Hand-over after the visit to the toy brand

The customer sells radio-controlled toys under its own name and has them made under contract. It wants a palm-sized wall-climbing rover for children and parents to drive indoors. The rover must drive on floors, painted walls and ceilings, and climb from floor to wall without help. At the press of a button it changes to a second mode and skims over a smooth floor, partly carried by air. They plan 60,000 a year.

What they need:

- Parked in either mode, it fits a retail tray well of 125 x 120 x 60 mm.
- It weighs no more than 75 g, because it will fall on furniture and people.
- It holds on clean wall paint, and if possible on a wall with household dust.
- It does at least 0.5 m/s on the floor and can turn on the spot.
- It changes mode in 3 s or less, and stays in either mode without using power.
- It climbs for 4 minutes on a charge.
- Their battery and shipping approvals cover one 3.8 V lithium cell, at 29 W in steady climbing. We have to stay inside that.
- It charges from a 5 V USB-C lead.
- It works with their existing 2.4 GHz transmitter at 25 m. The transmitter is not part of this job.
- Anything that spins fast must be kept off walls and furniture.
- It should still drive after a fall from a 2.4 m ceiling onto a hard floor. They know this is a lot to ask.

Use is indoors and dry, with dust, hair and carpet fluff.

The price aim is USD 14 ex works, without transmitter and box. The buyer said plainly that a second version of any part, or a motor that could be shared, will be questioned.

Processes and suppliers are ours to propose.

The designer's answer:

## What the wall and the ceiling ask

I aim at 62 g. The budget adds up to 68 g: 13 for the chassis and cage group, 12.5 cell, 11 rotors, 4.5 electronics, 3 fold drive, 17 side frames, 7 wheels. I therefore work with 0.67 N.

A ceiling needs more than 0.67 N of push. A wall needs the weight divided by the friction. With 0.88 N of push, the tyres need a coefficient of 0.67 / 0.88 = 0.76. On a wall the wheels must give 0.67 N x 21.5 mm = 14 mN m in all.

## Pushing with air, not sucking

A suction skirt is tempting. At 75 g and a friction of 0.8 it needs 0.92 N, only 80 Pa under a footprint of 110 x 105 mm. But it loses its seal as the front wheels leave the floor for the wall, which is where the rover needs help. Open propellers push at any distance from the surface and, reversed, carry part of the weight in the skimming mode.

One large rotor in the middle would have the cell and board in its air stream, and leave its torque to tyres that bear only 0.21 N on a ceiling. So there are two rotors, front and rear, turning opposite ways. Each has two crossed 52 mm propellers. The shafts stand 51 mm apart, so the discs overlap by 1 mm, and the rear rotor sits 5.6 mm higher.

Each rotor motor is a bought 8.5 x 20 mm coreless type. At 3.1 V and 3.9 A it turns about (3.1 - 3.9 x 0.2) / 3.7 x 56,000 = 35,000 rpm. I estimate 0.44 N per rotor, and 0.51 N at the 4.5 A limit used in turns and corners. Reversed, each gives about 0.17 N, half the weight together. All of this is still to be tested.

The windings lose 3.9² x 0.2 = 3.0 W, and I expect the front can to reach about 95 °C. Its pod is a vented sleeve, and the chassis is nylon (PA6). The rear pod holds the same motor, and a child's hand can close on either, so both need an outer guard with an air gap wherever a hand reaches, proven by a touch-temperature test. Until then safe touch is missed: the guard's vents have to be worked out so that the motors run no hotter.

## Wheels that fold flat

Each side has a frame with two wheels, which swivels about a fore-and-aft axis that crosses both wheel axes. Folding goes 95 degrees, 5 past flat, so the outer edges of the tyres reach the floor and still drive.

A gear motor at each wheel would add three motors of 1.25 g and their drivers. The price aim rules that out. One 6 mm planetary motor turns a cross shaft with a right-hand and a left-hand worm, and these fold the two sides in opposite senses. The ratio is 12 x 42 / 12 = 42:1. At 35 % efficiency, 4 mN m from the motor gives 59 mN m for both sides, against an estimated 23 to fold on the floor. The worms are there to hold either position without power.

A child will force a wheel, so each large swivel gear slips on its hub at about 60 mN m. The notches match the gear teeth, and a side knocked out of step clicks back at its stop.

## Driving and turning

One motor per side, with both its wheels geared together, turns the rover on the spot. Four wheel motors would add 2.8 g and two more drivers. The train is a worm on 20 teeth, a 12-tooth pinion, 24-tooth idlers and 76 teeth on each wheel rim: 20 x 76 / 12 = 127:1.

At 40 % efficiency, 0.28 mN m from a 6 x 12 mm motor gives 14 mN m per side. A wall takes 7, and the corner onto it an estimated 11. At that load the motor turns 48,000 x (1 - 0.28 / 0.95) = 33,900 rpm, so the wheels turn at 267 rpm and the rover does 0.60 m/s on 43 mm tyres.

The tyres are latex foam, bought to a friction of 1.0 or more on wall paint. They reach 55.5 mm from the middle and the cage 54.5 mm, so rubber meets the wall first and climbs.

## Keeping blades off walls

A one-piece nylon cage surrounds both rotors. The blade tips clear its nose by about 2 mm. Between the legs and the nose plates the low hoop is widened inward to as much as 1.65 mm, which stiffens the nose against a push toward the blades.

## Mouldings, gears and steel

At 60,000 a year every structural plastic piece is injection moulded, with walls near 0.8 mm and 0.6 degrees of draft. The chassis slots behind the front face open downward, so one slide in front is enough. The cage needs four slides for its windows. Its roof is 0.8 mm bars.

The side frame, with its gears and cover, is one design for both sides, turned half round. That saves a mould for each piece and serves the price.

Gears are module 0.5, and acetal runs against nylon at every mesh. Axle and gear pins are one headed steel pin, used ten times. Shafts are made from wire. Propellers are polypropylene, tyres are sliced from foam tube, and pads are die-cut.

## Power, board and leads

The cell is a 550 mAh pouch, 42 x 17.5 x 8.4 mm with its protection board, in a bay about 43 x 18 mm inside. The board lies above it, with a film between. It is to carry five reversing bridges, the radio and the charger, whose chips are still to be drawn. The USB-C socket faces aft, and the slide switch hangs behind the bay, away from the blades. The aerial is a 31 mm wire, a quarter wave at 2.4 GHz.

Rotor leads leave through the pod floors and climb to the board. Wheel motor leads cross the swivel in a slack loop. Every motor and the cell have keyed plugs.

## Building it and opening it again

Rotor motors and cell go into the chassis first, then the cross shaft and fold motor. The finished side frames come up from below and the bearing caps close on them. Board, swivel cover, clutches, wheel carriers, deck, wheels, propellers and cage follow.

Four screws free the cage for a propeller change. Replacing the cell is a workshop job, because cage, propellers, deck and board must come off.

## Check against the brief

- **Tray:** met. Length is 111 mm and height 54 mm. Width is 104 mm driving and about 105 mm folded. In mid-fold the wheels swing out to about 122 mm.
- **75 g:** not shown until parts are weighed. The 68 g as drawn is an estimate, 6 g over my own aim, and this costs grip. The mesh, tougher cage, pod guards and any wheel clutches have only the last 7 g between them, and are still to be weighed.
- **Clean wall and ceiling:** to be tested. On paper 0.88 N stands against 0.67 N, and the needed friction of 0.76 against 1.0. Near the end of a charge the lower rotor current leaves 0.81 N, which needs 0.67 / 0.81 = 0.83, and at the full 75 g 0.74 / 0.81 = 0.91, before the mesh takes its share of the thrust. If that share exceeds 0.81 - 0.74 = 0.07 N, the rover drops off a ceiling, so mesh and weight must be settled together.
- **Dusty wall:** missed. At a friction of 0.6 it slides, even at the current limit, where it needs 0.67 / 1.02 = 0.66. Holding takes 0.67 / 0.6 = 1.12 N, beyond 29 W. The brief asks for dusty walls only if possible, but this stays open: it takes a tyre that keeps at least 0.83 on dust, and 0.91 at the full 75 g, or the buyer's word that clean walls will do.
- **Floor to wall unaided:** to be tested.
- **0.5 m/s:** met, 0.60 m/s by calculation.
- **Turning on the spot:** the layout allows it; to be tested.
- **Skimming:** to be tested. The reversed rotors carry about 2 x 0.17 = 0.34 N of the 0.67 N.
- **3 s change:** 95 / 44 degrees per second = 2.2 s unloaded; to be tested under load.
- **Holding without power:** to be tested. The fold worms lock only while their friction coefficient stays above about 0.12, and grease can take it lower. If they creep, they need a larger pitch diameter.
- **4 minutes:** to be tested. The charge lasts 0.55 / 7.6 h = 4.3 minutes, but full thrust ends with a tenth left, at 3.9. As the cell nears 3.75 V, the controller eases each rotor from 3.9 to 3.6 A: the last tenth then adds 0.1 x 0.55 / 7.7 h = 0.4 minutes, which makes 3.9 + 0.4 = 4.3, but with only 0.81 N of push. Reaching 4 minutes takes about a quarter of that last tenth, and whether the cell gives it must be timed on real cells.
- **3.8 V and 29 W:** the single 3.8 V cell is met, 29 W is missed. At the nominal voltage, 3.8 x 7.6 = 28.9 W leaves 0.1 W on an estimated current. Just before the rotors are eased it is over: full thrust lasts down to 3.75 V, where 3.9 A in each rotor takes 8.3 A x 3.75 V = 31 W. The lower rotor current makes that 7.7 x 3.75 = 28.9 W, but it must start sooner, and full thrust then ends before 3.9 minutes. Where it must start has to be measured on real cells. Short peaks reach 12 A.
- **USB-C, 5 V:** not shown. The socket is drawn, and 5 - 4.35 = 0.65 V is left for a linear charger at 0.3 A. Its circuit has to be worked out, with a 5.1 kΩ resistor on each CC pin, or a C-to-C lead gives no power.
- **25 m with their transmitter:** to be tested.
- **Blades kept off walls and furniture:** missed. The cage's nose stands about 2 mm off the tips, but a hard push or a thin edge between its bars could reach them. A child's finger fits through too, or in from below, where the cage is open, so the cage needs a stiffer nose and a mesh all round that stops both, and the chassis a mesh under the rotors, fitted before the propellers, at a cost in weight and thrust. The size of its openings and bars has to be worked out, and its drag measured on running rotors.
- **Dust, hair and fluff:** to be tested. The idlers and wheel rims run in the open.
- **2.4 m fall:** missed. The fall brings 0.67 x 2.4 = 1.6 J, and a spindle bears about 30 N on one tyre, which would need 53 mm of give. A spindle or the cage can break. The cage must be toughened until it survives this drop, or the blades lie bare. That takes a choice of material and bars, and drop trials. Would the buyer accept a complete spare side, fitted in a workshop, for a broken spindle?
- **USD 14:** not costed. The single fold motor, shared side parts and common pin serve it. The second hand of fold worm and of propeller are among the extra versions that I have to defend. The wheel motor can't double as fold motor: even stalled, it would give 0.95 x 42 x 0.35 = 14 mN m of the 23 needed.

Other points are mine to settle. The wheel train has no clutch, so forcing a wheel round by hand can strip it; it needs a slip clutch too, or teeth strong enough for a child's grip. Folded, with all play taken up, the hubs stand an estimated 0.3 mm off the floor, before the foam squashes. That squash must be measured, and the fold deepened if the hubs drag. The swivel cover stands only 0.15 mm from the front pod, whose motor reaches about 95 °C. ABS would soften near that, so the cover is nylon like the chassis, and it still needs a heat test.

The mesh, the stiffer and tougher cage and the pod guards are not in the model below yet, and they hold up its release. So do the earlier easing of the rotors, the wheel train's clutch or stronger teeth, and the board's chips and charging circuit.

design.py (build123d, millimetres) builds the pieces and their assembly, and ends with product, the parts list, where each made piece names the folder of its shop programs. Its other words: bodies: what moves as one, the first standing still; joins: how the copies of a body hold; joints: a tree, each at 0 in the pose drawn; stops: copies that meet at the end of a range; couples: gears, screws, belts and cables; rolls: how it runs on the floor; cables: drawn only; order: each copy with the way it comes from, and how far; show: about six seconds of the product at work; along: threaded on before the wire is fixed; carries: the load of its use; yearly: how many are made in a year; spec: the ratings, loads, sizes and flows of such a product; drives: what moves each axis. Part 1 of 3:

FILE: design.py
"""Wall-climbing RC rover: two rotors press it onto a wall, four foam tyres drive it, and its wheels fold flat to skim on the edges of their tyres."""

import functools
import math

from build123d import *


# ---- Mouldings and screws
WALL = 0.8  # nylon
DRAFT = 0.6  # degrees
BOSS_D = 3.0
SCREW_D, SCREW_HEAD_D, SCREW_HEAD_H = 1.2, 2.3, 1.0
SHORT_SCREW, LONG_SCREW = 4, 6
PILOT_D, PILOT_DEPTH, LONG_PILOT, CLEAR_D = 0.95, 4.0, 4.9, 1.35
HEAD_RECESS_D = 2.5
LEAD_IN = 0.3
GRIP = 0.02  # a saddle's squeeze on a motor can, and a socket's on its plug
CRUSH = 0.1  # of each rib that grips a rotor motor
RIDGES, RIDGE_H, KNURL_FIT = 8, 0.04, 0.01  # straight knurl on a motor's shaft, and the bore under the shaft's size

# ---- Gears: module 0.5, 20 degrees; worms are single-start
MODULE, PRESSURE_ANGLE, THINNING = 0.5, 20, 0.06
RIM_TEETH, SWIVEL_TEETH = 76, 42
IDLER_TEETH, WORM_WHEEL_TEETH, PINION_TEETH = 24, 20, 12
PINION_W, IDLER_W, IDLER_RIM_R = 2.5, 2.0, 4.5
WORM_R, WORM_THINNING = 2.0, 0.08  # pitch radius
MOTOR_WORM_L, CROSS_WORM_L = 5.0, 6.4
WORM_NOSE_D, WORM_NOSE_L = 1.4, 0.5  # a worm's closed end bears on a wall with this point
PIN_D, RUNNING_D, PRESSED_D = 1.5, 1.65, 1.48  # steel pins and their moulded bores; axles and shafts are knurled where they are pressed in
SHAFT_FLAT, PINTLE_D = 0.5, 1.0  # a flat's distance from the axis, and the rear journal of a pinion shaft
KEYED_FLAT = SHAFT_FLAT - (PIN_D - PRESSED_D) / 2
AXLE_L, AXLE_HEAD_D, AXLE_HEAD_H, AXLE_HEAD_R, KNURL_L, SHAFT_POINT = 12, 2.8, 0.6, 0.2, 3.5, 0.15

# ---- Axes
TYRE_D, TYRE_W, TYRE_BORE = 43, 8.4, 36.4
AXLE_Z = TYRE_D / 2
SWIVEL_X = 32.2
SWIVEL_RANGE = 95  # past flat by more than the wheels' play, so that the outer edges of the tyres reach the floor and drive the folded rover
AXLE_Y = 34  # the tyres stand ahead of the cage: they meet a wall first, and climb it
ROTOR_Y = 25.5

# ---- Wheel; its z runs outboard from the toothed face
WHEEL_OUT = 7.8  # toothed face, outboard of the swivel axis
RIM_W, DRUM_BORE, DRUM_WALL = 3, 35.4, 0.65
WHEEL_W = RIM_W + TYRE_W
DRUM_SLOTS, DRUM_SLOT_W, DRUM_SLOT_FROM = 18, 2.4, 3.2
SPOKES, SPOKE_H, SPOKE_ROOT_H = 6, 1.6, 3.8
HUB_D, HUB_FROM, HUB_TO = 3.6, 4.3, 11
SKID_D, SKID_TO = 5.6, 12  # the boss that guards the axle's head; folded, it stays off the floor

# ---- Side frame; its x runs along the car, y up and z outboard, from the middle of the swivel axis
SPINDLE_D, SPINDLE_FROM, SPINDLE_TO = 5.0, 6, 27.5  # tough nylon: it bears 30 N on a tyre, and springs in a fall
SPINDLE_FLATS, TIP_TO = 3.8, 33.8
COLLAR_D = 6.2
STOP_ARM_X, STOP_ARM_W, STOP_ARM_UP, STOP_ARM_TIP = 19.3, 1.6, 9.5, 1.3  # beside each bearing; the front one stops the swivel where its drive comes in
CASE_FLOOR, CASE_TOP, GEAR_COVER_T = -0.8, 6.5, 1.0
CASE_R = MODULE * (WORM_WHEEL_TEETH + 2) / 2 + 0.35
WHEEL_MOTOR_D, WHEEL_MOTOR_L, WHEEL_MOTOR_SHAFT, WHEEL_MOTOR_REACH = 6, 12, 0.8, 6.2
MOTOR_WORM_BORE = WHEEL_MOTOR_SHAFT - KNURL_FIT
WORM_Y = WORM_R + MODULE * WORM_WHEEL_TEETH / 2
WORM_Z, WHEEL_MOTOR_X = 3.3, 4.2
CASE_END = WHEEL_MOTOR_X + WHEEL_MOTOR_L + WALL
SADDLES_X = (5.6, 10.9)
MOTOR_PAD, PAD_SEAT = 3.8, 0.15  # foam tape between the saddles, squeezed by 30 %, and its recess
IDLER_X = MODULE * (PINION_TEETH + IDLER_TEETH) / 2
WORM_WHEEL_Z, WORM_WHEEL_W, IDLER_Z = 2.1, 2.4, 8.0
GEARS_TOP = IDLER_Z + IDLER_W
END_PLAY, HEAD_PLAY, POST_D = 0.1, 0.2, 3.5  # each axle pin is pressed to the floor of its hole, which leaves this play under its head
GEAR_PIN_FLOOR = GEARS_TOP + HEAD_PLAY - AXLE_L
LUG_X, LUG_Y, LUG_D, LUG_FROM, LUG_TOP = 6.75, 11.3, 3.6, 8.5, 9

# ---- Wheel carrier; its z is the wheel's axis and its x the swivel axis
BARREL_D, BARREL_FROM, BARREL_TO = 11.5, 4.6, 12.5
BARREL_WALL, AXLE_POST_D, AXLE_WEBS = 0.7, 3.8, 4
NOSE_D, NOSE_Z = 5.4, 1.8
NECK_D, NECK_FRONT, CARRIER_SEAT = 6.5, -2.6, -1.5
NECK_L = AXLE_Y - SPINDLE_TO

# ---- Swivel gear with its slip clutch
SWIVEL_GEAR_Y, SWIVEL_GEAR_W, GEAR_RIM_R = -27.3, 3.4, 8.8
FLANGE_R, FLANGE_T = 7.0, 0.8
CLUTCH_R, SLIP_FIT = 6.6, 0.15  # the hub's drum, and the play on a diameter
FINGER_T, FINGER_SLIT, FINGER_ANGLE, FINGER_GAP = 0.95, 1.0, 112, 0.5
NOTCHES, DETENT_H, DETENT_FLANK = SWIVEL_TEETH, 0.25, 33  # a notch for each tooth: however the gears are put in, the sides differ by whole clicks
DRIVE_PIN_L, DRIVE_PIN_Y, DRIVE_PIN_OUT = 6, -25.9, 4.2  # pressed to the floor of its hole, it reaches this far inboard
GEAR_ROOM_R = MODULE * (SWIVEL_TEETH + 2) / 2 + 0.4

# ---- Swivel train, in the front arm
PINION_ANGLE, SWIVEL_MOTOR_ANGLE = 41.5, 60  # lines of centres above the level
PINION_X = SWIVEL_X - MODULE * (SWIVEL_TEETH + PINION_TEETH) / 2 * math.cos(math.radians(PINION_ANGLE))
PINION_Z = AXLE_Z + MODULE * (SWIVEL_TEETH + PINION_TEETH) / 2 * math.sin(math.radians(PINION_ANGLE))
PINION_SHAFT_Y, PINION_SHAFT_L = -26.0, 16.6
CROSS_Y, CROSS_L = -13.7, 49.2
WORM_PINION_FROM = CROSS_Y - PINION_W / 2 - PINION_SHAFT_Y  # along its shaft
CROSS_WORM_FROM = PINION_X - CROSS_WORM_L / 2
THRUST_X = PINION_X + CROSS_WORM_L / 2 + WORM_NOSE_L + END_PLAY
CROSS_Z = PINION_Z - WORM_R - MODULE * PINION_TEETH / 2
SWIVEL_MOTOR_Y = CROSS_Y - MODULE * PINION_TEETH * math.cos(math.radians(SWIVEL_MOTOR_ANGLE))
SWIVEL_MOTOR_Z = CROSS_Z + MODULE * PINION_TEETH * math.sin(math.radians(SWIVEL_MOTOR_ANGLE))
SWIVEL_MOTOR_D, SWIVEL_MOTOR_L, OUTPUT_D, OUTPUT_FLAT, OUTPUT_L = 6, 18.8, 2.0, 0.7, 4
MOTOR_PINION_X = SWIVEL_MOTOR_L / 2 + OUTPUT_L - PINION_W
SLEEVE_D = 2.8  # of the cross pinion, the right journal of the cross shaft

# ---- Chassis
BAY_X, BAY_Y, BAY_BOTTOM, BAY_TOP, WING_Z = 22.3, 10, 14.7, 32.4, 24.2
SIDE_X = SWIVEL_X + CASE_FLOOR  # the side frames stop here in driving mode
FOLD_STOP_Z = 22.7  # and here when they are folded, below the tips of the board's screws
RAIL_Z = 29.4
BAY_SLOT_PITCH, BAY_SLOT_W, BAY_SLOT_TOP = 4.25, 2.35, 23.8
END_SLOT_X, END_SLOT_W, END_SLOT_TOP = 20.2, 1.5, 22.6
RIB_SLOT_TOP = 23  # behind the arm, these two slots end under the ribs that carry the cross shaft
CELL_WAY_X, CELL_WAY_W = -12.5, 11.4  # the cell's plug passes it aslant, with its leads straight
ARM_TOP, ARM_BOTTOM, ARM_Y = 31.3, 25.8, -26.6
RIB_X, REAR_RIB_X, SPINE_X, REAR_SPINE_X = 17.75, 19, 4.4, 5
BULKHEAD_Y, BULKHEAD_T, BEARING_Z, BEARING_D = 22, 1.4, 18.9, SPINDLE_D + 0.15
CAP_SCREW, CAP_T = 4.7, 2.4  # a screw on each side of a bearing
REAR_BEAM_Y, REAR_BEAM_TOP, REAR_BEAM_ARCH = 24.05, 36, 33.7
POD_D, POD_BOTTOM, POD_TOP, POD_BORE = 11.3, 14.2, 34.3, 9.5
POD_SLOT_X, POD_SLOT_W, POD_SLOT_TOP, POD_RIM_H = 1.7, 1.6, 30.8, 1.2
POD_VENT_W, FLANK_VENT_W, FLANK_VENT_TOP = 5.0, 1.8, 23  # the rotor draws its air past the can
RISE = {-1: 0, 1: 5.6}  # the rear rotor runs above the front one, whose disc it overlaps
CAGE_SCREW_X, CAGE_FOOT_Z = 34.6, 33
COVER_SCREWS = ((24.8, -18.3), (-24.8, -18.3), (6.3, -11.3), (6.3, -22.2))  # at both ends, and a pair across the motor
COVER_T, COVER_SEAT, CLAMP_GAP = 1.8, 1.2, 0.2
COVER_BAR, STRAP_X, STRAP_T = 1.9, (3.8, 8.2), 1.0
GATE_ROOM = 0.5  # for the stub of a gate: ahead of each worm's pinion, and over a propeller's pegs
DECK_SCREW_X, DECK_BOSS_Z, BOARD_SCREW_X = 29.2, 28.7, 25.7

# ---- Deck
DECK_TOP, DECK_SEAT = 34, 33.2
DECK_SLOT_X, DECK_SLOT_W, DECK_SLOT_L = 17.1, 3.6, 11
DECK_HOLES_X, DECK_HOLE_Y, DECK_HOLE_W, DECK_HOLE_L = (21.3, 25.4), 4.5, 2.7, 4.2
DECK_SLITS_X, DECK_SLIT_Y, DECK_SLIT_L = (4.3, 8.6, 12.9), 6.2, 1.5
TONGUE_X, TONGUE_W, TONGUE_Z = 11.5, 4.0, 31.9

# ---- Cage: a quarter of each outline, from the side to the nose
CAGE_X, CAGE_Y = 32.4, 54.5
HOOP = ((CAGE_X, 24), (31, 37), (18, CAGE_Y))
NOSE_R, SHOULDER_R = 14, 3
BUMPER_Z, BUMPER_X, LOW_HOOP_Z, LOW_HOOP_TOP = 35.5, 19.2, 37.7, 39.6
TOP_HOOP_Z, TOP_HOOP_TOP, TOP_HOOP_W, HOOP_BEVEL = 48.1, 50.1, 1.7, 0.6
BAR, POST_PITCH = 0.8, 22
LOW_HOOP_W, FLANGE_FROM_X = 1.65, 6.4  # from the legs to the plates the low hoop is widened inward, so that a push on the nose stays off the blades
POST_L = 3.0  # along the car
FRONT_PLATE_W, REAR_PLATE_W, PLATE_R = 10.4, 6.6, 0.8
ROOF = ((18.5, 33), (9.6, 44.8), (0, 45.5))
ROOF_Z, ROOF_HUB_D, ROOF_HUB_H = 53.4, 5.2, 1.2
ROOF_SPOKES = (((18.5, 18), (31.4, 12)), ((13.6, 39.5), (21.4, 48.3)))  # knee on the roof ring, foot on the hoop
EAR_AT, EAR_ANGLE, EAR_TOP = (22.4, 51.8), -32, 37
EAR = ((0, EAR_TOP), (0.2, 32.2), (1.0, 31.3), (7.2, 31.5), (7.7, 32), (7.9, 34.4), (12.1, 34.5), (12.3, 35.7), (13.4, 36), (13.5, EAR_TOP))
STAY = ((43.7, EAR_TOP), (35, 39.3))  # top of the bar from an ear's tip back to the hoop, y and z
LEG_FROM, LEG_TO, LEG_X, FOOT_X = 20.4, 26.5, 33, 36.4
FOOT_T = 1.0

# ---- Rotors
ROTOR_MOTOR_D, ROTOR_MOTOR_L, ROTOR_SHAFT_D = 8.5, 20, 1.0
ROTOR_MOTOR_Z = POD_BOTTOM + WALL + ROTOR_MOTOR_L
STOP_COLLAR_D, STOP_COLLAR_FROM, STOP_COLLAR_TO = 1.8, 1.6, 2.1  # on the motor's shaft, well clear of its bush
PROP_HUB_D, PROP_HUB_H, PROP_DOME_R, BLADE_Z = 7.2, 2.6, 0.9, 1.5  # two propellers, crossed, on each shaft
PEG_D, PEG_H, PEG_R = 1.1, 0.7, 1.9
ROTOR_SHAFT_L = STOP_COLLAR_TO + 2 * PROP_HUB_H
BLADE = ((1.5, 3.0, 21, 1.0), (4, 4.0, 23, 1.0), (7, 5.2, 23, 1.0), (11, 5.8, 19, 0.95), (16, 5.4, 15, 0.9), (21, 4.4, 12, 0.9), (24.5, 3, 10, 0.9), (26, 1.6, 9, 0.85))  # radius, chord, pitch angle, thickness
TIP_GAP = CAGE_Y - BAR - ROTOR_Y - BLADE[-1][0]

# ---- Cell, board and what stands on it
CELL_L, CELL_W, CELL_T, CELL_X, CELL_TAPE_L = 34.5, 17.5, 8.4, 3.75, 7.5
PAD_L, PAD_W, PAD_T, PAD_R = 31, 13, 0.5, 1
SHIELD_L, SHIELD_W, SHIELD_T = 33, 15, 0.25
BOARD_X, BOARD_Y, BOARD_Z, BOARD_T = 27.5, 8.8, 26.2, 0.8
BOARD_TOP = BOARD_Z + BOARD_T
TAB_W, TAB_Y = 4.0, 9.9
MOTOR_SOCKET = dict(pins=2, pitch=1.2, width=4.2, height=1.55, wall=0.3, pins_y=4.05, mouth=4.4, back=0.1, stands_out=0)  # Molex Pico-EZmate 78171
ROTOR_SOCKET = dict(pins=2, pitch=2.2, width=6.0, height=2.4, wall=0.4, pins_y=3.6, mouth=5.0, back=0.6, stands_out=0)
CELL_SOCKET = dict(pins=4, pitch=2.0, width=11.95, height=2.0, wall=0.2, pins_y=0.8, mouth=7.5, back=0.1, stands_out=1.8)  # Molex Pico-Lock 205338
MOTOR_SOCKETS = {"swivel": (-11, -1), "right wheels": (24.3, 1), "left wheels": (-24.3, 1)}  # x and side
ROTOR_SOCKETS = {"front rotor": (0, -1), "rear rotor": (0, 1)}
CELL_SOCKET_AT = (-11.9, 1)
TABS = (ROTOR_SOCKETS["front rotor"], MOTOR_SOCKETS["swivel"], (11, -1), CELL_SOCKET_AT)
USB_W, USB_L, USB_H = 8.94, 6.8, 3.16  # USB-C receptacle GCT USB4125
USB_LEG_X, USB_LEGS_Y, USB_SLOT = 4.32, (-3.0, 0.8), (1.2, 0.6)
USB_X, USB_Y, USB_TAB_W, LEDGE_Y = 12, 14, 10.8, 16.5  # it faces aft on a tab of the board, with room for a plug of 12.35 x 6.5
SWITCH_L, SWITCH_W, SWITCH_H, SWITCH_PITCH, SWITCH_TRAVEL = 8.5, 3.7, 3.5, 2.5, 2
SWITCH_Y, SWITCH_TAB_W, SWITCH_TAB_Y = 14.5, 8.6, 16.6  # it hangs under a tab behind the bay, far from the blades
LEVER_L, LEVER_W, LEVER_H = 2, 1.5, 5
KNOB_L, KNOB_W, KNOB_H, KNOB_R, KNOB_GAP = 4.2, 3.6, 7.5, 0.6, 0.5  # it ends level with the bay's floor, which shields it in a fall
WARNING_LAMP = (2, 5, 7)  # it stands in the deck's right slot
LED_PITCH, LEAD_HOLE_D, BOARD_HOLE_D, TAIL = 2.54, 0.9, 1.4, 1.2  # leads are cropped 0.4 under the board
AERIAL_AT, AERIAL_HOLE_D = (18.5, 7), 0.6
CELL_LEAD_D, ROTOR_LEAD_D, THIN_LEAD_D = 1.1, 0.9, 0.5

SIDES = (1, -1)
UP = (Align.CENTER, Align.CENTER, Align.MIN)
DOWN = (Align.CENTER, Align.CENTER, Align.MAX)


# ---------------------------------------------------------------- shapes that several pieces use


def across(y):
    """The plane at y in which x and z are drawn."""
    return Plane.XZ.offset(-y)


def along(x):
    """The plane at x in which y and z are drawn."""
    return Plane.YZ.offset(x)


def mirrored(half):
    """A closed outline from its right half."""
    return [*half, *((-a, b) for a, b in reversed(half) if a)]


def polar(radius, angle):
    return radius * math.cos(angle), radius * math.sin(angle)


def block(x, y, z):
    """A box between the two given values on each axis."""
    return Solid.make_box(*(abs(b - a) for a, b in (x, y, z)), Plane((min(x), min(y), min(z))))


def slab(plane, outline, thick):
    """A plate of that outline, centred on the plane."""
    with BuildPart() as plate:
        with BuildSketch(plane):
            Polygon(*outline, align=None)
        extrude(amount=thick / 2, both=True)
    return plate.part


def web(plane, outline, thick=WALL, root=ARM_TOP, way=-1):
    """An upright wall, drafted so that it thins from the height of its root downward (way -1) or upward (way 1)."""
    with BuildPart() as wall:
        add(slab(plane, outline, thick))
        draft(wall.faces().filter_by(plane), Plane.XY.offset(root), way * DRAFT)
    return wall.part


def boss(x, y, root, end, d=BOSS_D):
    """A round, drafted post from the height of its root to that of its end."""
    length = abs(end - root)
    return Solid.make_cone(d / 2, d / 2 - length * math.tan(math.radians(DRAFT)), length, Plane((x, y, root), z_dir=(0, 0, end - root)))


def bore(mouth, way, d, depth, taper=0):
    """A cored hole with a lead-in."""
    slack = depth / 2 * math.tan(math.radians(taper))
    with BuildPart() as hole:
        with BuildSketch(Plane.XZ):
            Polygon((0, 0), (d / 2 + slack + LEAD_IN / 2, 0), (d / 2 + slack, LEAD_IN), (d / 2 - slack, depth), (0, depth), align=None)
        revolve(axis=Axis.Z)
    return hole.part.moved(Plane(mouth, z_dir=way).location)


def pilot(mouth, way, depth=PILOT_DEPTH):
    """The hole in which a screw forms its thread."""
    return bore(mouth, way, PILOT_D, depth, DRAFT)


def keyed_bore(mouth, d, flat, depth):
    """A hole along +z for a shaft with a flat, which lies toward +x; the flat too has a lead-in."""
    with BuildPart() as hole:
        add(bore((0, 0, mouth), (0, 0, 1), d, depth))
        add(slab(Plane.XZ, [(flat + LEAD_IN / 2, mouth), (flat, mouth + LEAD_IN), (flat, mouth + depth), (d, mouth + depth), (d, mouth)], 2 * d), mode=Mode.SUBTRACT)
    return hole.part


def cradle(plane, centre, d, to, thick):
    """The room for a round part that is laid in: half a bore, and flared sides as far as the height given."""
    s, z = centre
    flare = abs(to - z) * math.tan(math.radians(1))
    with BuildPart() as room:
        with BuildSketch(plane):
            with BuildLine():
                Polyline((s - d / 2, z), (s - d / 2 - flare, to), (s + d / 2 + flare, to), (s + d / 2, z))
                ThreePointArc((s + d / 2, z), (s, z - math.copysign(d / 2, to - z)), (s - d / 2, z))
            make_face()
        extrude(amount=thick / 2, both=True)
    return room.part


@functools.cache
def gear_outline(teeth):
    """Involute teeth, the first on +x."""
    pressure = math.radians(PRESSURE_ANGLE)
    pitch = MODULE * teeth / 2
    base, root, tip = pitch * math.cos(pressure), pitch - 1.25 * MODULE, pitch + MODULE

    def half_angle(radius):
        roll = math.acos(min(1, base / radius))
        return (math.pi * MODULE / 2 - THINNING) / (2 * pitch) + math.tan(pressure) - pressure - math.tan(roll) + roll

    step = 2 * math.pi / teeth
    with BuildSketch() as outline:
        with BuildLine():
            for k in range(teeth):
                rising = [polar(r, k * step - half_angle(r)) for r in (root, pitch, tip)]
                falling = [polar(r, k * step + half_angle(r)) for r in (tip, pitch, root)]
                ThreePointArc(*rising)
                Line(rising[-1], falling[0])
                ThreePointArc(*falling)
                Line(falling[-1], polar(root, (k + 1) * step - half_angle(root)))
        make_face()
    return outline.sketch


# ---------------------------------------------------------------- chassis


def pod_bore(side):
    with BuildPart() as room:
        add(boss(0, side * ROTOR_Y, POD_TOP, POD_BOTTOM + RISE[side] + WALL, POD_BORE))
        with Locations((0, side * ROTOR_Y, POD_TOP)):
            Cone(POD_BORE / 2 - 0.05, POD_BORE / 2 + LEAD_IN / 2, LEAD_IN, align=DOWN)
    return room.part


def crush_rib(side):
    """Its crest stands upright on the z axis, with a lead-in at the top."""
    height, deep = POD_TOP - POD_BOTTOM - RISE[side] - WALL - 1, 0.8
    with BuildPart() as rib:
        add(slab(along(deep / 2), mirrored([(0.45, 0), (0.25, height)]), deep))
        add(slab(Plane.XZ, [(0, height - 1), (deep, height), (0, height)], 1), mode=Mode.SUBTRACT)
    return rib.part


@functools.cache
def bay_room():
    """The inside of the bay, for the cell below and the board above."""
    floor, end, rail = BAY_BOTTOM + WALL, BAY_X - WALL, SIDE_X - WALL
    with BuildPart() as room:
        with BuildSketch(Plane.XY.offset(BAY_TOP)):
            Rectangle(2 * SWIVEL_X, 2 * (BAY_Y - WALL))
        extrude(amount=floor - BAY_TOP, taper=DRAFT)
        add(slab(Plane.XZ, mirrored([(end - 0.1, floor), (end, WING_Z), (rail - 0.1, WING_Z), (rail, BAY_TOP)]), 3 * BAY_Y), mode=Mode.INTERSECT)
    return room.part


def chassis_seats():
    """All that is cut into the chassis from above: shaft seats, motor saddles, plug notches and pilot holes."""
    above = BAY_TOP + 1

    def notch(x, y, width):
        half = width / 2
        return slab(across(y), [(x - half, BOARD_Z), (x + half, BOARD_Z), (x + half + 0.15, above), (x - half - 0.15, above)], 2)

    seats = [pilot((*at, ARM_TOP), (0, 0, -1)) for at in COVER_SCREWS]
    seats += [notch(USB_X, y, USB_TAB_W + 0.4) for y in (BAY_Y - WALL / 2, LEDGE_Y)]
    for s in SIDES:
        seats += [
            cradle(across(-BULKHEAD_Y), (s * PINION_X, PINION_Z), RUNNING_D, above, 2 * BULKHEAD_T),
            cradle(across(-BAY_Y), (s * PINION_X, PINION_Z), PINTLE_D + SLIP_FIT, above, 3),
            cradle(along(s * RIB_X), (CROSS_Y, CROSS_Z), cross_journal(s) + SLIP_FIT, above, 2),
            cradle(along(s * SPINE_X), (SWIVEL_MOTOR_Y, SWIVEL_MOTOR_Z), SWIVEL_MOTOR_D - GRIP, above, WALL + 0.2),
            cradle(along(s * SPINE_X), (CROSS_Y - 0.2, CROSS_Z), PIN_D + 0.8, above, WALL + 0.2),
            pilot((s * DECK_SCREW_X, 0, BAY_TOP), (0, 0, -1)),
            pilot((s * BOARD_SCREW_X, 0, BOARD_Z), (0, 0, -1)),
            *(pilot((s * CAGE_SCREW_X, e * BULKHEAD_Y, CAGE_FOOT_Z), (0, 0, -1)) for e in SIDES),
        ]
    ways_out = [(at, MOTOR_SOCKET["width"]) for at in (*MOTOR_SOCKETS.values(), TABS[2])]
    ways_out += [(ROTOR_SOCKETS["front rotor"], ROTOR_SOCKET["width"]), (ROTOR_SOCKETS["rear rotor"], SWITCH_TAB_W), (CELL_SOCKET_AT, CELL_SOCKET["width"])]
    return seats + [notch(x, side * (BAY_Y - WALL / 2), width + 0.3) for (x, side), width in ways_out]


def cross_journal(side):
    return SLEEVE_D if side > 0 else PIN_D


def rear_arch():
    """The opening under the right half of the rear beam; the charging plug passes through it."""
    return [(POD_D / 2 + 0.1, ARM_TOP), (POD_D / 2 + 0.2, ARM_TOP + 0.9), (16, REAR_BEAM_ARCH), (SIDE_X - 1.6, REAR_BEAM_ARCH), (SIDE_X - 1.5, ARM_TOP)]


def upright_slot(x, y, w, bottom, top, deep):
    """A slot through an upright wall, open downward so that the mould needs no slide."""
    return slab(across(y), [(x - w / 2 - 0.1, bottom - 0.1), (x + w / 2 + 0.1, bottom - 0.1), (x + w / 2 - 0.1, top), (x - w / 2 + 0.1, top)], deep)


def front_slots(reach=-2 * ROTOR_Y):
    """The slots in the front of the bay and of the front pod, each with a rim under it, as far forward as reach."""
    bay = [(k * BAY_SLOT_PITCH, BAY_SLOT_W, top) for k, top in ((2, BAY_SLOT_TOP), (3, BAY_SLOT_TOP), (4, RIB_SLOT_TOP))] + [(END_SLOT_X, END_SLOT_W, END_SLOT_TOP)]
    slots = [block((s * x - w / 2, s * x + w / 2), (reach, WALL + 0.3 - BAY_Y), (BAY_BOTTOM + WALL + 0.1, top - 0.1)) for s in SIDES for x, w, top in bay]
    return slots + [block((s * POD_SLOT_X - POD_SLOT_W / 2, s * POD_SLOT_X + POD_SLOT_W / 2), (reach, -ROTOR_Y - 3.6), (POD_BOTTOM + POD_RIM_H, POD_SLOT_TOP)) for s in SIDES]


def pod_vents(side):
    """Open downward: a wide one toward the bay, by which the leads leave, and two more in the flanks or the back."""
    bottom, y = POD_BOTTOM + RISE[side], side * ROTOR_Y
    with BuildPart() as vents:
        add(upright_slot(0, y - side * 4.5, POD_VENT_W, bottom, POD_SLOT_TOP, 3.4))
        if side < 0:
            add(upright_slot(0, 0, FLANK_VENT_W, bottom, FLANK_VENT_TOP, POD_D + 1).moved(Location((0, y + 1.4, 0), (0, 0, 90))))
        else:
            add([upright_slot(s * POD_SLOT_X, y + 4, POD_SLOT_W, bottom, POD_SLOT_TOP, 4) for s in SIDES])
        with Locations((0, y, 0)):
            Cylinder(ROTOR_MOTOR_D / 2, POD_TOP, align=UP, mode=Mode.SUBTRACT)
        add(upright_slot(0, y - side * 3.2, 3.4, bottom, bottom + WALL, 3.4))
    return vents.part


@functools.cache
def make_chassis():
    with BuildPart() as chassis:
        # Bay for the cell, with wings that reach the side frames
        with BuildSketch(Plane.XY.offset(BAY_TOP)):
            Rectangle(2 * SWIVEL_X, 2 * BAY_Y)
        extrude(amount=BAY_BOTTOM - BAY_TOP, taper=DRAFT)
        add(slab(Plane.XZ, mirrored([(BAY_X - 0.1, BAY_BOTTOM), (BAY_X, WING_Z), (SIDE_X - 3.4, WING_Z), (SIDE_X, RAIL_Z), (SIDE_X, BAY_TOP)]), 3 * BAY_Y), mode=Mode.INTERSECT)
        for s in SIDES:
            add(block((s * (SIDE_X - WALL), s * SIDE_X), (-BULKHEAD_Y, BULKHEAD_Y), (RAIL_Z, BAY_TOP)))  # rail and driving stop
        add(bay_room(), mode=Mode.SUBTRACT)
        add([upright_slot(s * k * BAY_SLOT_PITCH, BAY_Y, BAY_SLOT_W, BAY_BOTTOM, BAY_SLOT_TOP, 3 * WALL) for s in SIDES for k in (2, 3, 4)], mode=Mode.SUBTRACT)
        add(upright_slot(CELL_WAY_X, BAY_Y, CELL_WAY_W, BAY_BOTTOM, BAY_SLOT_TOP, 3 * WALL), mode=Mode.SUBTRACT)  # way out for the cell's leads
        with BuildSketch(Plane.XY.offset(BAY_BOTTOM)):  # windows in the floor
            with GridLocations(10, 7.4, 4, 2):
                RectangleRounded(8, 5, 1)
        extrude(amount=WALL, mode=Mode.SUBTRACT)

        # Bulkheads with the swivel bearings, and the ribs that carry them
        stop_y = STOP_ARM_W / 2 + LEAD_IN - STOP_ARM_X
        for s in SIDES:
            for e in SIDES:
                rib = RIB_X if e < 0 else REAR_RIB_X
                outline = [(rib, ARM_TOP), (rib + 0.1, 27), (SWIVEL_X - CAP_SCREW - 0.8, 23), (SWIVEL_X - CAP_SCREW - 0.7, BEARING_Z), (SWIVEL_X + CAP_SCREW, BEARING_Z), (SWIVEL_X + CAP_SCREW, ARM_TOP)]
                add(web(across(e * BULKHEAD_Y), [(s * x, z) for x, z in outline], BULKHEAD_T))
                reach = -ARM_Y if e < 0 else BULKHEAD_Y + BULKHEAD_T / 2
                foot = RIB_SLOT_TOP - 0.1 if e < 0 and s > 0 else BAY_SLOT_TOP
                outline = [(BAY_Y - 0.5, ARM_TOP), (BAY_Y - 0.5, foot), (16, foot), (reach - 0.1, ARM_BOTTOM), (reach, ARM_TOP)]
                add(web(along(s * rib), [(e * y, z) for y, z in outline], WALL + 0.2))
                outline = [(BAY_Y - 0.5, ARM_TOP), (BAY_Y - 0.5, 18 if e < 0 else 22.7), (ROTOR_Y - 2.6, FLANK_VENT_TOP + 0.5), (ROTOR_Y - 2.5, ARM_TOP)]
                add(web(along(s * (SPINE_X if e < 0 else REAR_SPINE_X)), [(e * y, z) for y, z in outline], WALL + 0.1))  # spine of a pod
                add([boss(s * SWIVEL_X + k * CAP_SCREW, e * BULKHEAD_Y, ARM_TOP, BEARING_Z) for k in SIDES])
                add(boss(s * CAGE_SCREW_X, e * BULKHEAD_Y, ARM_TOP, CAGE_FOOT_Z))
                add(boss(s * CAGE_SCREW_X, e * BULKHEAD_Y, ARM_TOP, CAGE_FOOT_Z - PILOT_DEPTH - 0.7))
                add(cradle(across(e * BULKHEAD_Y), (s * SWIVEL_X, AXLE_Z), BEARING_D, BEARING_Z - 1, 2 * BULKHEAD_T), mode=Mode.SUBTRACT)
                add([pilot((s * SWIVEL_X + k * CAP_SCREW, e * BULKHEAD_Y, BEARING_Z), (0, 0, 1), LONG_PILOT) for k in SIDES], mode=Mode.SUBTRACT)
            add(block((s * (PINION_X - 1.9), s * (PINION_X + 1.9)), (-BAY_Y - 1.05, -BAY_Y + 0.5), (ARM_TOP - 2.7, ARM_TOP)))  # pad for the pinion shaft
            outline = [(0.5 - BAY_Y, ARM_TOP), (0.5 - BAY_Y, WING_Z + 0.3), (-16, WING_Z + 0.3), (stop_y, FOLD_STOP_Z), (-BULKHEAD_Y, FOLD_STOP_Z), (-BULKHEAD_Y, ARM_TOP)]
            add(web(along(s * (THRUST_X + 0.45)), outline, 1.0))  # takes the thrust of the worms, and its foot the folded stop arm
            add(block((s * (THRUST_X + 0.45), s * (SIDE_X - WALL / 2)), (-BULKHEAD_Y, stop_y), (RAIL_Z, ARM_TOP)))  # backs the rail behind the stop arm
            add(boss(s * DECK_SCREW_X, 0, DECK_BOSS_Z, BAY_TOP))
            add(boss(s * BOARD_SCREW_X, 0, WING_Z, BOARD_Z))
            add(boss(s * BOARD_SCREW_X, 0, WING_Z, FOLD_STOP_Z))  # its foot is a second folded stop
            add(block((s * (BAY_X - 0.5), s * BOARD_SCREW_X), (-0.7, 0.7), (FOLD_STOP_Z, WING_Z + 1)))
            add(block((s * BOARD_SCREW_X - 0.8, s * BOARD_SCREW_X + 0.8), (0.3 - BAY_Y, BAY_Y - 0.3), (FOLD_STOP_Z + 0.5, WING_Z + 1)))  # ties the stop to both walls
        add([boss(*at, ARM_TOP, ARM_TOP - PILOT_DEPTH + 0.3) for at in COVER_SCREWS])
        add([block((SPINE_X, x - 0.8), (y - 1.3, y + 1), (ARM_TOP - 2.8, ARM_TOP)) for x, y in COVER_SCREWS[2:]])  # tie the middle bosses to the spine
        add(web(across(LEDGE_Y), [(REAR_SPINE_X, ARM_TOP), (REAR_SPINE_X, BOARD_Z - 1.8), (REAR_RIB_X, BOARD_Z - 1.8), (REAR_RIB_X, ARM_TOP)]))  # ledge under the charging socket

        # Front arm, with a raised brace on its right half
        with BuildPart():
            add(web(across(ARM_Y), mirrored([(17.4, ARM_BOTTOM), (23, 23.6), (28, 23.6), (28, ARM_TOP)]), WALL + 0.1))
            add(web(across(ARM_Y - 0.4), [(4, ARM_TOP), (4, 24.9), (28, 30.1), (28, ARM_TOP)], 1.3))
            with BuildSketch(across(ARM_Y)):
                with Locations(*[(s * SWIVEL_X, AXLE_Z) for s in SIDES]):
                    Circle(GEAR_ROOM_R)
            extrude(amount=2, both=True, mode=Mode.SUBTRACT)

        # Rear beam, higher than the front arm, and the blocks that tie it to the bulkheads
        outline = [(-SIDE_X + 0.1, ARM_TOP), *rear_arch(), (SIDE_X - 0.1, ARM_TOP), (SIDE_X - 0.2, REAR_BEAM_TOP), (POD_D / 2, POD_TOP), (-POD_D / 2, POD_TOP), (-SIDE_X + 0.2, REAR_BEAM_TOP)]
        add(web(across(REAR_BEAM_Y), outline, way=1))
        for s, reach, top in ((1, 1.4, REAR_BEAM_TOP - 0.2), (-1, 3.2, REAR_BEAM_TOP + 1)):
            outline = [(SIDE_X - reach, ARM_TOP), (SIDE_X - 0.05, ARM_TOP), (SIDE_X - 0.15, top), (SIDE_X - reach + 0.1, top)]
            add(web(across(BULKHEAD_Y + 0.9), [(s * x, z) for x, z in outline], 2.2, way=1))

        # Rotor pods: slotted sleeves whose ribs grip the motor
        for e in SIDES:
            add(boss(0, e * ROTOR_Y, ARM_TOP, POD_BOTTOM + RISE[e], POD_D))
            add(boss(0, e * ROTOR_Y, ARM_TOP, POD_TOP, POD_D))
            add([pod_bore(e), pod_vents(e)], mode=Mode.SUBTRACT)
            with Locations((0, e * ROTOR_Y, POD_BOTTOM + RISE[e] + WALL)):
                with PolarLocations(ROTOR_MOTOR_D / 2 - CRUSH, 4, 45):
                    add(crush_rib(e))
        add(front_slots(), mode=Mode.SUBTRACT)
        add(chassis_seats(), mode=Mode.SUBTRACT)
    return chassis.part


def make_bearing_cap():
    """Closes a swivel bearing from below, with a screw at each end."""
    with BuildPart() as cap:
        with BuildSketch():
            Rectangle(2 * CAP_SCREW, BULKHEAD_T)
            with GridLocations(2 * CAP_SCREW, 0, 2, 1):
                Circle(CLEAR_D / 2 + 0.7)
                Circle(CLEAR_D / 2, mode=Mode.SUBTRACT)
        extrude(amount=-CAP_T)
        Box(BEARING_D - 0.05, BULKHEAD_T, 1.2, align=UP)  # tongue
        with BuildSketch(Plane.XZ):
            with Locations((0, AXLE_Z - BEARING_Z)):
                Circle(BEARING_D / 2)
        extrude(amount=BULKHEAD_T, both=True, mode=Mode.SUBTRACT)
    return cap.part


def swivel_motor_room():
    """The hollow of the cover's strap, and the slit beside it."""
    with BuildPart() as room:
        with BuildSketch(Plane.YZ):
            with Locations((SWIVEL_MOTOR_Y, SWIVEL_MOTOR_Z)):
                Circle((SWIVEL_MOTOR_D - GRIP) / 2)
        extrude(amount=SWIVEL_MOTOR_L / 2 + END_PLAY, both=True)
        add(block((1 - RIB_X, RIB_X - 1), (-ROTOR_Y, 0), (ARM_TOP - 1, ARM_TOP + CLAMP_GAP)))
    return room.part


def make_swivel_cover():
    """An open frame that lets the front rotor breathe. Its ends hold the three shafts down, and two screws clamp its strap on the motor."""
    back, front, motor_end = -BAY_Y - 0.15, -BULKHEAD_Y - BULKHEAD_T / 2, SWIVEL_MOTOR_L / 2 + END_PLAY
    with BuildPart() as cover:
        with BuildSketch(along(STRAP_X[0])):
            with Locations((SWIVEL_MOTOR_Y, SWIVEL_MOTOR_Z)):
                Circle(SWIVEL_MOTOR_D / 2 + STRAP_T)
            with Locations((SWIVEL_MOTOR_Y, ARM_TOP)):
                Rectangle(20, 20, align=(Align.CENTER, Align.MAX), mode=Mode.SUBTRACT)
        extrude(amount=STRAP_X[1] - STRAP_X[0])
        plate = (ARM_TOP, ARM_TOP + COVER_T)
        add(block((-RIB_X, RIB_X), (back - COVER_BAR, back), plate))
        add(block(STRAP_X, (COVER_SCREWS[3][1] - 1.9, back), plate))
        for s in SIDES:
            add(block((s * (RIB_X - 0.6), s * (THRUST_X + 1.2)), (front, back), plate))
            add(block((s * motor_end, s * (motor_end + 1)), (SWIVEL_MOTOR_Y + 1.4, back), plate))  # end stop of the motor
        with BuildSketch(Plane.XY.offset(ARM_TOP)):
            with Locations((0, -ROTOR_Y)):
                Circle(POD_D / 2 + 0.15)
            with Locations(*[(s * PINION_X, CROSS_Y - GATE_ROOM / 2) for s in SIDES]):  # windows that stop the pinion shafts aft; the arm stops them in front
                Rectangle(7.4, PINION_W + 0.6 + GATE_ROOM)
        extrude(amount=4, mode=Mode.SUBTRACT)
        with Locations(*[(*at, ARM_TOP + COVER_T) for at in COVER_SCREWS]):
            CounterBoreHole(CLEAR_D / 2, HEAD_RECESS_D / 2, COVER_T - COVER_SEAT, COVER_T)
        add(block(STRAP_X, (-ROTOR_Y, COVER_SCREWS[3][1] + HEAD_RECESS_D / 4), (ARM_TOP + COVER_SEAT, ARM_TOP + COVER_T)), mode=Mode.SUBTRACT)  # this seat is open toward the pod
        add(swivel_motor_room(), mode=Mode.SUBTRACT)
        for s in SIDES:  # fingers over the cross shaft and the pintles
            with BuildSketch(Plane.XY.offset(ARM_TOP)):
                with Locations((s * RIB_X, CROSS_Y)):
                    Rectangle(1.2, cross_journal(s) + 0.1)
            extrude(amount=CROSS_Z + (cross_journal(s) + SLIP_FIT) / 2 - ARM_TOP, taper=DRAFT)
            add(block((s * PINION_X - PINTLE_D / 2, s * PINION_X + PINTLE_D / 2), (back - 0.9, back), (PINION_Z + (PINTLE_D + SLIP_FIT) / 2, ARM_TOP)))
    return cover.part


def make_deck():
    under = DECK_TOP - WALL
    with BuildPart() as deck:
        with BuildSketch(Plane.XY.offset(BAY_TOP)):
            RectangleRounded(2 * SIDE_X - 0.1, 2 * BAY_Y, 0.8)
        extrude(amount=DECK_TOP - BAY_TOP)
        fillet(deck.edges().group_by(Axis.Z)[-1], 0.4)
        with BuildSketch(Plane.XY.offset(BAY_TOP)):
            Rectangle(2 * (SIDE_X - WALL), 2 * (BAY_Y - WALL))
            with GridLocations(2 * TONGUE_X, 2 * BAY_Y, 2, 2):  # notches in the skirt
                Rectangle(TONGUE_W, 3)
            with GridLocations(2 * DECK_SCREW_X, 0, 2, 1):
                Circle(2.1, mode=Mode.SUBTRACT)
        extrude(amount=under - BAY_TOP, mode=Mode.SUBTRACT)
        with BuildSketch(Plane.XY.offset(under)):  # tongues that locate it in the bay
            with GridLocations(2 * TONGUE_X, 2 * (BAY_Y - 1.5 * WALL - 0.05), 2, 2):
                Rectangle(TONGUE_W + 2, WALL)
            with Locations(*[(s * (SIDE_X - 3), BAY_Y - 1.5 * WALL - 0.05) for s in SIDES]):
                Rectangle(2, WALL)
        extrude(amount=TONGUE_Z - under)
        with BuildSketch(Plane.XY.offset(under)):  # posts that hold the board down at the switch
            with Locations(*[(s * (SWITCH_TAB_W / 2 - 0.7), BAY_Y - 0.7) for s in SIDES]):
                Rectangle(1.3, 1.3)
        extrude(amount=BOARD_TOP - under, taper=DRAFT)
        with BuildSketch(Plane.XY.offset(DECK_TOP)):
            Circle(1.8)  # over the lamp
            for x in DECK_HOLES_X:
                with GridLocations(2 * x, 2 * DECK_HOLE_Y, 2, 2):
                    RectangleRounded(DECK_HOLE_W, DECK_HOLE_L, 0.6)
            for x in DECK_SLITS_X:
                with GridLocations(2 * x, 2 * DECK_SLIT_Y, 2, 2):
                    SlotOverall(DECK_HOLE_W, DECK_SLIT_L)
            with GridLocations(sum(DECK_SLITS_X[1:]), 0, 2, 1):
                SlotOverall(4.4, DECK_SLIT_L)
            with GridLocations(2 * DECK_SLOT_X, 0, 2, 1):  # the right one takes the warning lamp
                RectangleRounded(DECK_SLOT_W, DECK_SLOT_L, 0.8)
        extrude(amount=-WALL, mode=Mode.SUBTRACT)
        with Locations(*[(s * DECK_SCREW_X, 0, DECK_TOP) for s in SIDES]):
            CounterBoreHole(CLEAR_D / 2, HEAD_RECESS_D / 2 + 0.1, DECK_TOP - DECK_SEAT, 3)
    return deck.part


# ---------------------------------------------------------------- cage


@functools.cache
def hoop_outline(inset):
    right = [*((x, -y) for x, y in reversed(HOOP)), *HOOP]
    with BuildSketch() as outline:
        Polygon(*mirrored(right), align=None)
        fillet([v for v in outline.vertices() if abs(v.Y) > CAGE_Y - 1], NOSE_R)
        fillet([v for v in outline.vertices() if abs(abs(v.Y) - HOOP[1][1]) < 0.1], SHOULDER_R)
        if inset:
            offset(amount=-inset)
    return outline.sketch


@functools.cache
def cage_room():
    """The drafted inside of the cage, from its feet to the top hoop."""
    with BuildPart() as room:
        with BuildSketch(Plane.XY.offset(CAGE_FOOT_Z)):
            add(hoop_outline(BAR))
        extrude(amount=TOP_HOOP_Z - CAGE_FOOT_Z, taper=DRAFT)
    return room.part


def hoop_flange(bottom, top):
    """What widens the low hoop, in plan, between two heights; it keeps the same gap to the blades as the nose."""
    with BuildPart() as flange:
        with BuildSketch(Plane.XY.offset(bottom)):
            add(hoop_outline(BAR / 2))
            add(hoop_outline(LOW_HOOP_W), mode=Mode.SUBTRACT)
            Rectangle(3 * CAGE_X, 2 * POST_PITCH + POST_L + 0.4, mode=Mode.SUBTRACT)
            Rectangle(2 * FLANGE_FROM_X, 3 * CAGE_Y, mode=Mode.SUBTRACT)
            with GridLocations(0, 2 * ROTOR_Y, 1, 2):
                Circle(BLADE[-1][0] + TIP_GAP, mode=Mode.SUBTRACT)
        extrude(amount=top - bottom)
    return flange.part


def roof_spokes():
    """For each sloping spoke: its upright plane and the three points of its centre line in that plane."""
    for s in SIDES:
        for e in SIDES:
            for knee, foot in ROOF_SPOKES:
                start, run = Vector(s * knee[0], e * knee[1]), Vector(s * (foot[0] - knee[0]), e * (foot[1] - knee[1]))
                plane = Plane(start, x_dir=run, z_dir=run.cross(Vector(0, 0, 1)))
                yield plane, ((0, ROOF_Z), (0.7, ROOF_Z), (run.length, TOP_HOOP_TOP - 0.8))


def roof_bar(a, b):
    """A flat bar of the roof, in plan."""
    run = Vector(*b) - Vector(*a)
    return Face.make_rect(run.length, BAR, Plane(Vector(*a) + run / 2, x_dir=run, z_dir=(0, 0, 1)))


def cage_corner():
    """Ear, stay and leg of the rear right corner."""
    way = Vector(*polar(1, math.radians(EAR_ANGLE)))
    plane = Plane(Vector(*EAR_AT), x_dir=way, z_dir=way.cross(Vector(0, 0, 1)))
    (tip_y, tip_z), (root_y, root_z) = STAY
    foot = CAGE_FOOT_Z + FOOT_T
    with BuildPart() as corner:
        add(web(plane, EAR, 1.0, EAR_TOP))
        add(block((23.9, 25.4), (43.2, 50.2), (EAR_TOP - 1, LOW_HOOP_Z + 0.6)))  # link to the hoop
        with BuildPart():
            with BuildSketch(Plane.XY.offset(CAGE_FOOT_Z)):
                Polygon((30.2, root_y), (31.5, root_y), (34, tip_y + 0.7), (32.7, tip_y + 1.4), align=None)
            extrude(amount=8)
            add(slab(along(CAGE_X), [(tip_y + 2, tip_z), (tip_y, tip_z), (root_y, root_z), (root_y, root_z - 1.4), (tip_y, tip_z - 1.2), (tip_y + 2, tip_z - 1.2)], 8), mode=Mode.INTERSECT)
        add(block((CAGE_X - 1.2, LEG_X), (LEG_FROM, LEG_TO), (CAGE_FOOT_Z, LOW_HOOP_TOP)))
        add(block((CAGE_X - 1.2, FOOT_X), (LEG_FROM, LEG_TO), (CAGE_FOOT_Z, foot)))
        add(slab(across(LEG_TO - BAR / 2), [(LEG_X, foot), (FOOT_X, foot), (LEG_X, LOW_HOOP_TOP - 0.5)], BAR))  # gusset
        with Locations((CAGE_SCREW_X, BULKHEAD_Y, foot)):
            Hole(CLEAR_D / 2, FOOT_T)
    return corner.part


@functools.cache
def make_cage():
    with BuildPart() as cage:
        # Low hoop with its bumpers, the plates and the posts are cut from one band
        with BuildSketch(Plane.XY.offset(BUMPER_Z)):
            add(hoop_outline(0))
        extrude(amount=TOP_HOOP_Z - BUMPER_Z)
        for s in SIDES:
            add(slab(Plane.XZ, [(s * BUMPER_X, BUMPER_Z), (s * (BUMPER_X + 1.6), LOW_HOOP_Z), (s * FOOT_X, LOW_HOOP_Z), (s * FOOT_X, BUMPER_Z)], 3 * CAGE_Y), mode=Mode.SUBTRACT)
        with BuildSketch(Plane.XY.offset(LOW_HOOP_TOP)):
            Rectangle(3 * CAGE_X, 3 * CAGE_Y)
            with GridLocations(2 * CAGE_X, POST_PITCH, 2, 3):
                Rectangle(4, POST_L, mode=Mode.SUBTRACT)
            for e, width in ((-1, FRONT_PLATE_W), (1, REAR_PLATE_W)):
                with Locations((0, e * CAGE_Y)):
                    Rectangle(width + 2 * PLATE_R, 4, mode=Mode.SUBTRACT)
        extrude(amount=TOP_HOOP_Z - LOW_HOOP_TOP, mode=Mode.SUBTRACT)
        for e, width in ((-1, FRONT_PLATE_W), (1, REAR_PLATE_W)):  # the plates blend into both hoops
            with BuildSketch(across(e * CAGE_Y)):
                with Locations(*[(s * (width / 2 + 2), (LOW_HOOP_TOP + TOP_HOOP_Z) / 2) for s in SIDES]):
                    RectangleRounded(4, TOP_HOOP_Z - LOW_HOOP_TOP, PLATE_R)
            extrude(amount=3, both=True, mode=Mode.SUBTRACT)
        with BuildPart():
            add(cage_corner())
            mirror(about=Plane.YZ)
            mirror(about=Plane.XZ)
        add(cage_room(), mode=Mode.SUBTRACT)
        add(hoop_flange(LOW_HOOP_Z, LOW_HOOP_TOP))

        with BuildPart() as top_hoop:
            with BuildSketch(Plane.XY.offset(TOP_HOOP_Z)):
                add(hoop_outline(0))
            extrude(amount=TOP_HOOP_TOP - TOP_HOOP_Z)
            chamfer(top_hoop.edges().group_by(Axis.Z)[-1], HOOP_BEVEL)
            with BuildSketch(Plane.XY.offset(TOP_HOOP_Z)):
                add(hoop_outline(TOP_HOOP_W))
            extrude(amount=TOP_HOOP_TOP - TOP_HOOP_Z, taper=DRAFT, mode=Mode.SUBTRACT)

        # Roof: a ring, a cross of bars, and four spokes from a hub over each rotor
        with BuildSketch(Plane.XY.offset(ROOF_Z)):
            Polygon(*mirrored([*((x, -y) for x, y in reversed(ROOF)), *ROOF]), align=None)
            opening = offset(amount=-BAR / 2, kind=Kind.INTERSECTION, mode=Mode.PRIVATE)
            offset(amount=BAR / 2)
            add(opening, mode=Mode.SUBTRACT)
            add([roof_bar((0, e * ROTOR_Y), (s * knee[0], e * knee[1])) for s in SIDES for e in SIDES for knee, _ in ROOF_SPOKES])
            Rectangle(2 * ROOF[0][0], BAR)
            Rectangle(BAR, 2 * ROTOR_Y)
        extrude(amount=BAR / 2, both=True)
        with Locations(*[(0, e * ROTOR_Y, ROOF_Z) for e in SIDES]):
            Cylinder(ROOF_HUB_D / 2, ROOF_HUB_H)
        add([slab(plane, [*((a, z - BAR / 2) for a, z in line), *((a, z + BAR / 2) for a, z in reversed(line))], BAR - 0.05) for plane, line in roof_spokes()])
    return cage.part

# ---------------------------------------------------------------- side frames and wheels


def wheel_motor_room():
    with BuildPart() as room:
        with BuildSketch(along(WHEEL_MOTOR_X)):
            with Locations((WORM_Y, WORM_Z)):
                Circle((WHEEL_MOTOR_D - GRIP) / 2)
        extrude(amount=WHEEL_MOTOR_L)
    return room.part


def case_outline(wall, end):
    """The gear case round the worm wheel and the motor, grown by wall."""
    half, thrust = WHEEL_MOTOR_D / 2 + 0.2 + wall, MOTOR_WORM_L / 2 + WORM_NOSE_L + END_PLAY + wall
    with BuildSketch() as outline:
        Circle(CASE_R + wall)
        with Locations((-thrust, WORM_Y)):
            Rectangle(end + thrust, 2 * half, align=(Align.MIN, Align.CENTER))
    return outline.sketch


def gear_posts():
    """x and height of each post."""
    return (0, WORM_WHEEL_Z - END_PLAY), (IDLER_X, IDLER_Z - END_PLAY), (-IDLER_X, IDLER_Z - END_PLAY)


def gear_pin_holes():
    return [bore((x, 0, top), (0, 0, -1), PRESSED_D, top - GEAR_PIN_FLOOR) for x, top in gear_posts()]


def drive_pin_holes():
    return [bore((s * DRIVE_PIN_Y, 0, -SPINDLE_D / 2), (0, 0, 1), PRESSED_D, SPINDLE_D / 2 + DRIVE_PIN_L - DRIVE_PIN_OUT) for s in SIDES]


@functools.cache
def make_side_frame():
    """Gear case of one side, with a spindle at each end."""
    floor, motor_end = CASE_FLOOR + WALL, WHEEL_MOTOR_X + WHEEL_MOTOR_L
    with BuildPart() as frame:
        with BuildSketch():
            add(case_outline(WALL, CASE_END))
        extrude(amount=CASE_TOP, taper=DRAFT)
        with BuildSketch():
            add(case_outline(WALL, CASE_END))
            with GridLocations(2 * LUG_X, 0, 2, 1):
                with Locations((0, LUG_Y)):
                    Circle(BOSS_D / 2)
            Polygon((-LUG_X - 1, LUG_Y), (-MOTOR_WORM_L / 2, 3), (-MOTOR_WORM_L / 2, LUG_Y), align=None)
        extrude(amount=CASE_FLOOR)
        add([boss(s * LUG_X, LUG_Y, 0, CASE_TOP, BOSS_D - 0.02) for s in SIDES])
        add(web(across(LUG_Y - 0.9), [(-LUG_X, 0), (-3.4, 0), (-3.4, CASE_TOP), (-LUG_X, CASE_TOP)], root=0, way=1))
        with BuildSketch(Plane.XY.offset(CASE_TOP)):
            add(case_outline(0, motor_end + END_PLAY))
        extrude(amount=floor - CASE_TOP, taper=DRAFT, mode=Mode.SUBTRACT)
        add(slab(along(CASE_END), [(WORM_Y - 1.8, -1), (WORM_Y + 1.8, -1), (WORM_Y + 2, CASE_TOP), (WORM_Y - 2, CASE_TOP)], 2 * WALL), mode=Mode.SUBTRACT)  # way out for the leads
        with BuildPart():  # saddles, and a stop for the motor's face
            add([block((x - WALL / 2, x + WALL / 2), (WORM_Y - 3.4, WORM_Y + 3.4), (0, WORM_Z - 0.5)) for x in SADDLES_X])
            add(wheel_motor_room(), mode=Mode.SUBTRACT)
        add(block((WHEEL_MOTOR_X - 1, WHEEL_MOTOR_X - 0.05), (WORM_Y - 1.5, WORM_Y + 3.4), (0, 1.6)))

        # Spindles: round in the bearing and the clutch hub, with flats elsewhere
        collar = BULKHEAD_Y - BULKHEAD_T / 2 - END_PLAY
        radius, flat = SPINDLE_D / 2, SPINDLE_FLATS / 2
        with BuildPart() as spindles:
            with BuildSketch():
                Polygon((SPINDLE_FROM, 0), (TIP_TO, 0), (TIP_TO, radius - LEAD_IN), (TIP_TO - LEAD_IN, radius), (collar, radius),
                        (collar, COLLAR_D / 2), (collar - WALL, COLLAR_D / 2), (collar - 2 * WALL, radius), (SPINDLE_FROM, radius), align=None)
            revolve(axis=Axis.X)
            for s in SIDES:
                add(slab(Plane.XZ, [(SPINDLE_TO, s * flat), (TIP_TO, s * flat), (TIP_TO, s * radius), (SPINDLE_TO - radius + flat, s * radius)], SPINDLE_D), mode=Mode.SUBTRACT)
                add(slab(Plane.XZ, [(0, s * flat), (collar - 3 * WALL, s * flat), (collar - 2 * WALL, s * radius), (0, s * radius)], SPINDLE_D), mode=Mode.SUBTRACT)
            add(pilot((TIP_TO, 0, 0), (-1, 0, 0), LONG_PILOT), mode=Mode.SUBTRACT)
            mirror(spindles.part, about=Plane.YZ)
        add(block((-IDLER_X, IDLER_X), (-1.2, 1.2), (-flat, floor)))  # beam between them

        # Stop arms: the upper end meets the rail, and the lower one the folded stop
        down, tip = -CASE_R - WALL, CASE_FLOOR + STOP_ARM_TIP
        outline = [(down, CASE_FLOOR), (STOP_ARM_UP - LEAD_IN, CASE_FLOOR), (STOP_ARM_UP, CASE_FLOOR + LEAD_IN), (STOP_ARM_UP, tip), (radius, flat), (-radius, flat), (down, tip)]
        add([slab(along(s * STOP_ARM_X), outline, STOP_ARM_W) for s in SIDES])
        heel = Plane((0, 0, (AXLE_Z - FOLD_STOP_Z) / math.sin(math.radians(SWIVEL_RANGE)))).rotated((90 - SWIVEL_RANGE, 0, 0))
        with BuildSketch(heel):  # a bevel on arms and case, which lies flat on the folded stops
            with Locations((0, -radius)):
                Rectangle(2 * TIP_TO, CASE_R, align=(Align.CENTER, Align.MAX))
        extrude(amount=-WALL, mode=Mode.SUBTRACT)

        # Posts for the gear pins
        for x, top in gear_posts():
            add(boss(x, 0, 0, top, POST_D))
            add(boss(x, 0, 0, GEAR_PIN_FLOOR - 0.7, BOSS_D))
        add(gear_pin_holes() + drive_pin_holes(), mode=Mode.SUBTRACT)
        add([pilot((s * LUG_X, LUG_Y, CASE_TOP), (0, 0, -1), LONG_PILOT) for s in SIDES], mode=Mode.SUBTRACT)
    return frame.part


def pad_seat():
    x, half = sum(SADDLES_X) / 2, MOTOR_PAD / 2 + 0.15
    return block((x - half, x + half), (WORM_Y - half, WORM_Y + half), (CASE_TOP, CASE_TOP + PAD_SEAT))


def make_gear_cover():
    """It ends short of the wheel's rim."""
    with BuildPart() as cover:
        with BuildSketch(Plane.XY.offset(CASE_TOP)):
            add(case_outline(WALL - 0.05, SADDLES_X[1] + 0.6))
            Polygon((-LUG_X - 1.4, LUG_Y - 0.4), (-IDLER_X - 2, 0), (IDLER_X + 2, 0), (IDLER_X + 2, WORM_Y), (0, LUG_Y - 0.4), align=None)
            with GridLocations(2 * IDLER_X, 0, 2, 1):  # eyes that locate it on the idler posts
                Circle(POST_D / 2 + 1)
                Circle(POST_D / 2 + 0.02, mode=Mode.SUBTRACT)
            Circle(MODULE * (PINION_TEETH + 2) / 2 + 0.3, mode=Mode.SUBTRACT)
        extrude(amount=GEAR_COVER_T)
        with BuildSketch(Plane.XY.offset(CASE_TOP)):  # lugs
            with Locations(*[(s * LUG_X, (LUG_Y + LUG_FROM) / 2) for s in SIDES]):
                SlotCenterToCenter(LUG_Y - LUG_FROM, LUG_D, rotation=90)
        extrude(amount=LUG_TOP - CASE_TOP)
        fillet(cover.edges().group_by(Axis.Z)[-1], 0.25)
        with Locations(*[(s * LUG_X, LUG_Y, LUG_TOP) for s in SIDES]):
            Hole(CLEAR_D / 2, 3)
        add(web(along(-LUG_X - 0.9), [(2.8, CASE_TOP), (3.8, CASE_TOP - 2.2), (8.6, CASE_TOP - 2.2), (9.5, CASE_TOP)], WALL + 0.2, CASE_TOP))  # rib
        add(pad_seat(), mode=Mode.SUBTRACT)
        with BuildPart():  # saddles that hold the motor down
            add([block((x - WALL / 2, x + WALL / 2), (WORM_Y - 3.1, WORM_Y + 3.1), (WORM_Z + 1.2, CASE_TOP)) for x in SADDLES_X])
            add(wheel_motor_room(), mode=Mode.SUBTRACT)
    return cover.part
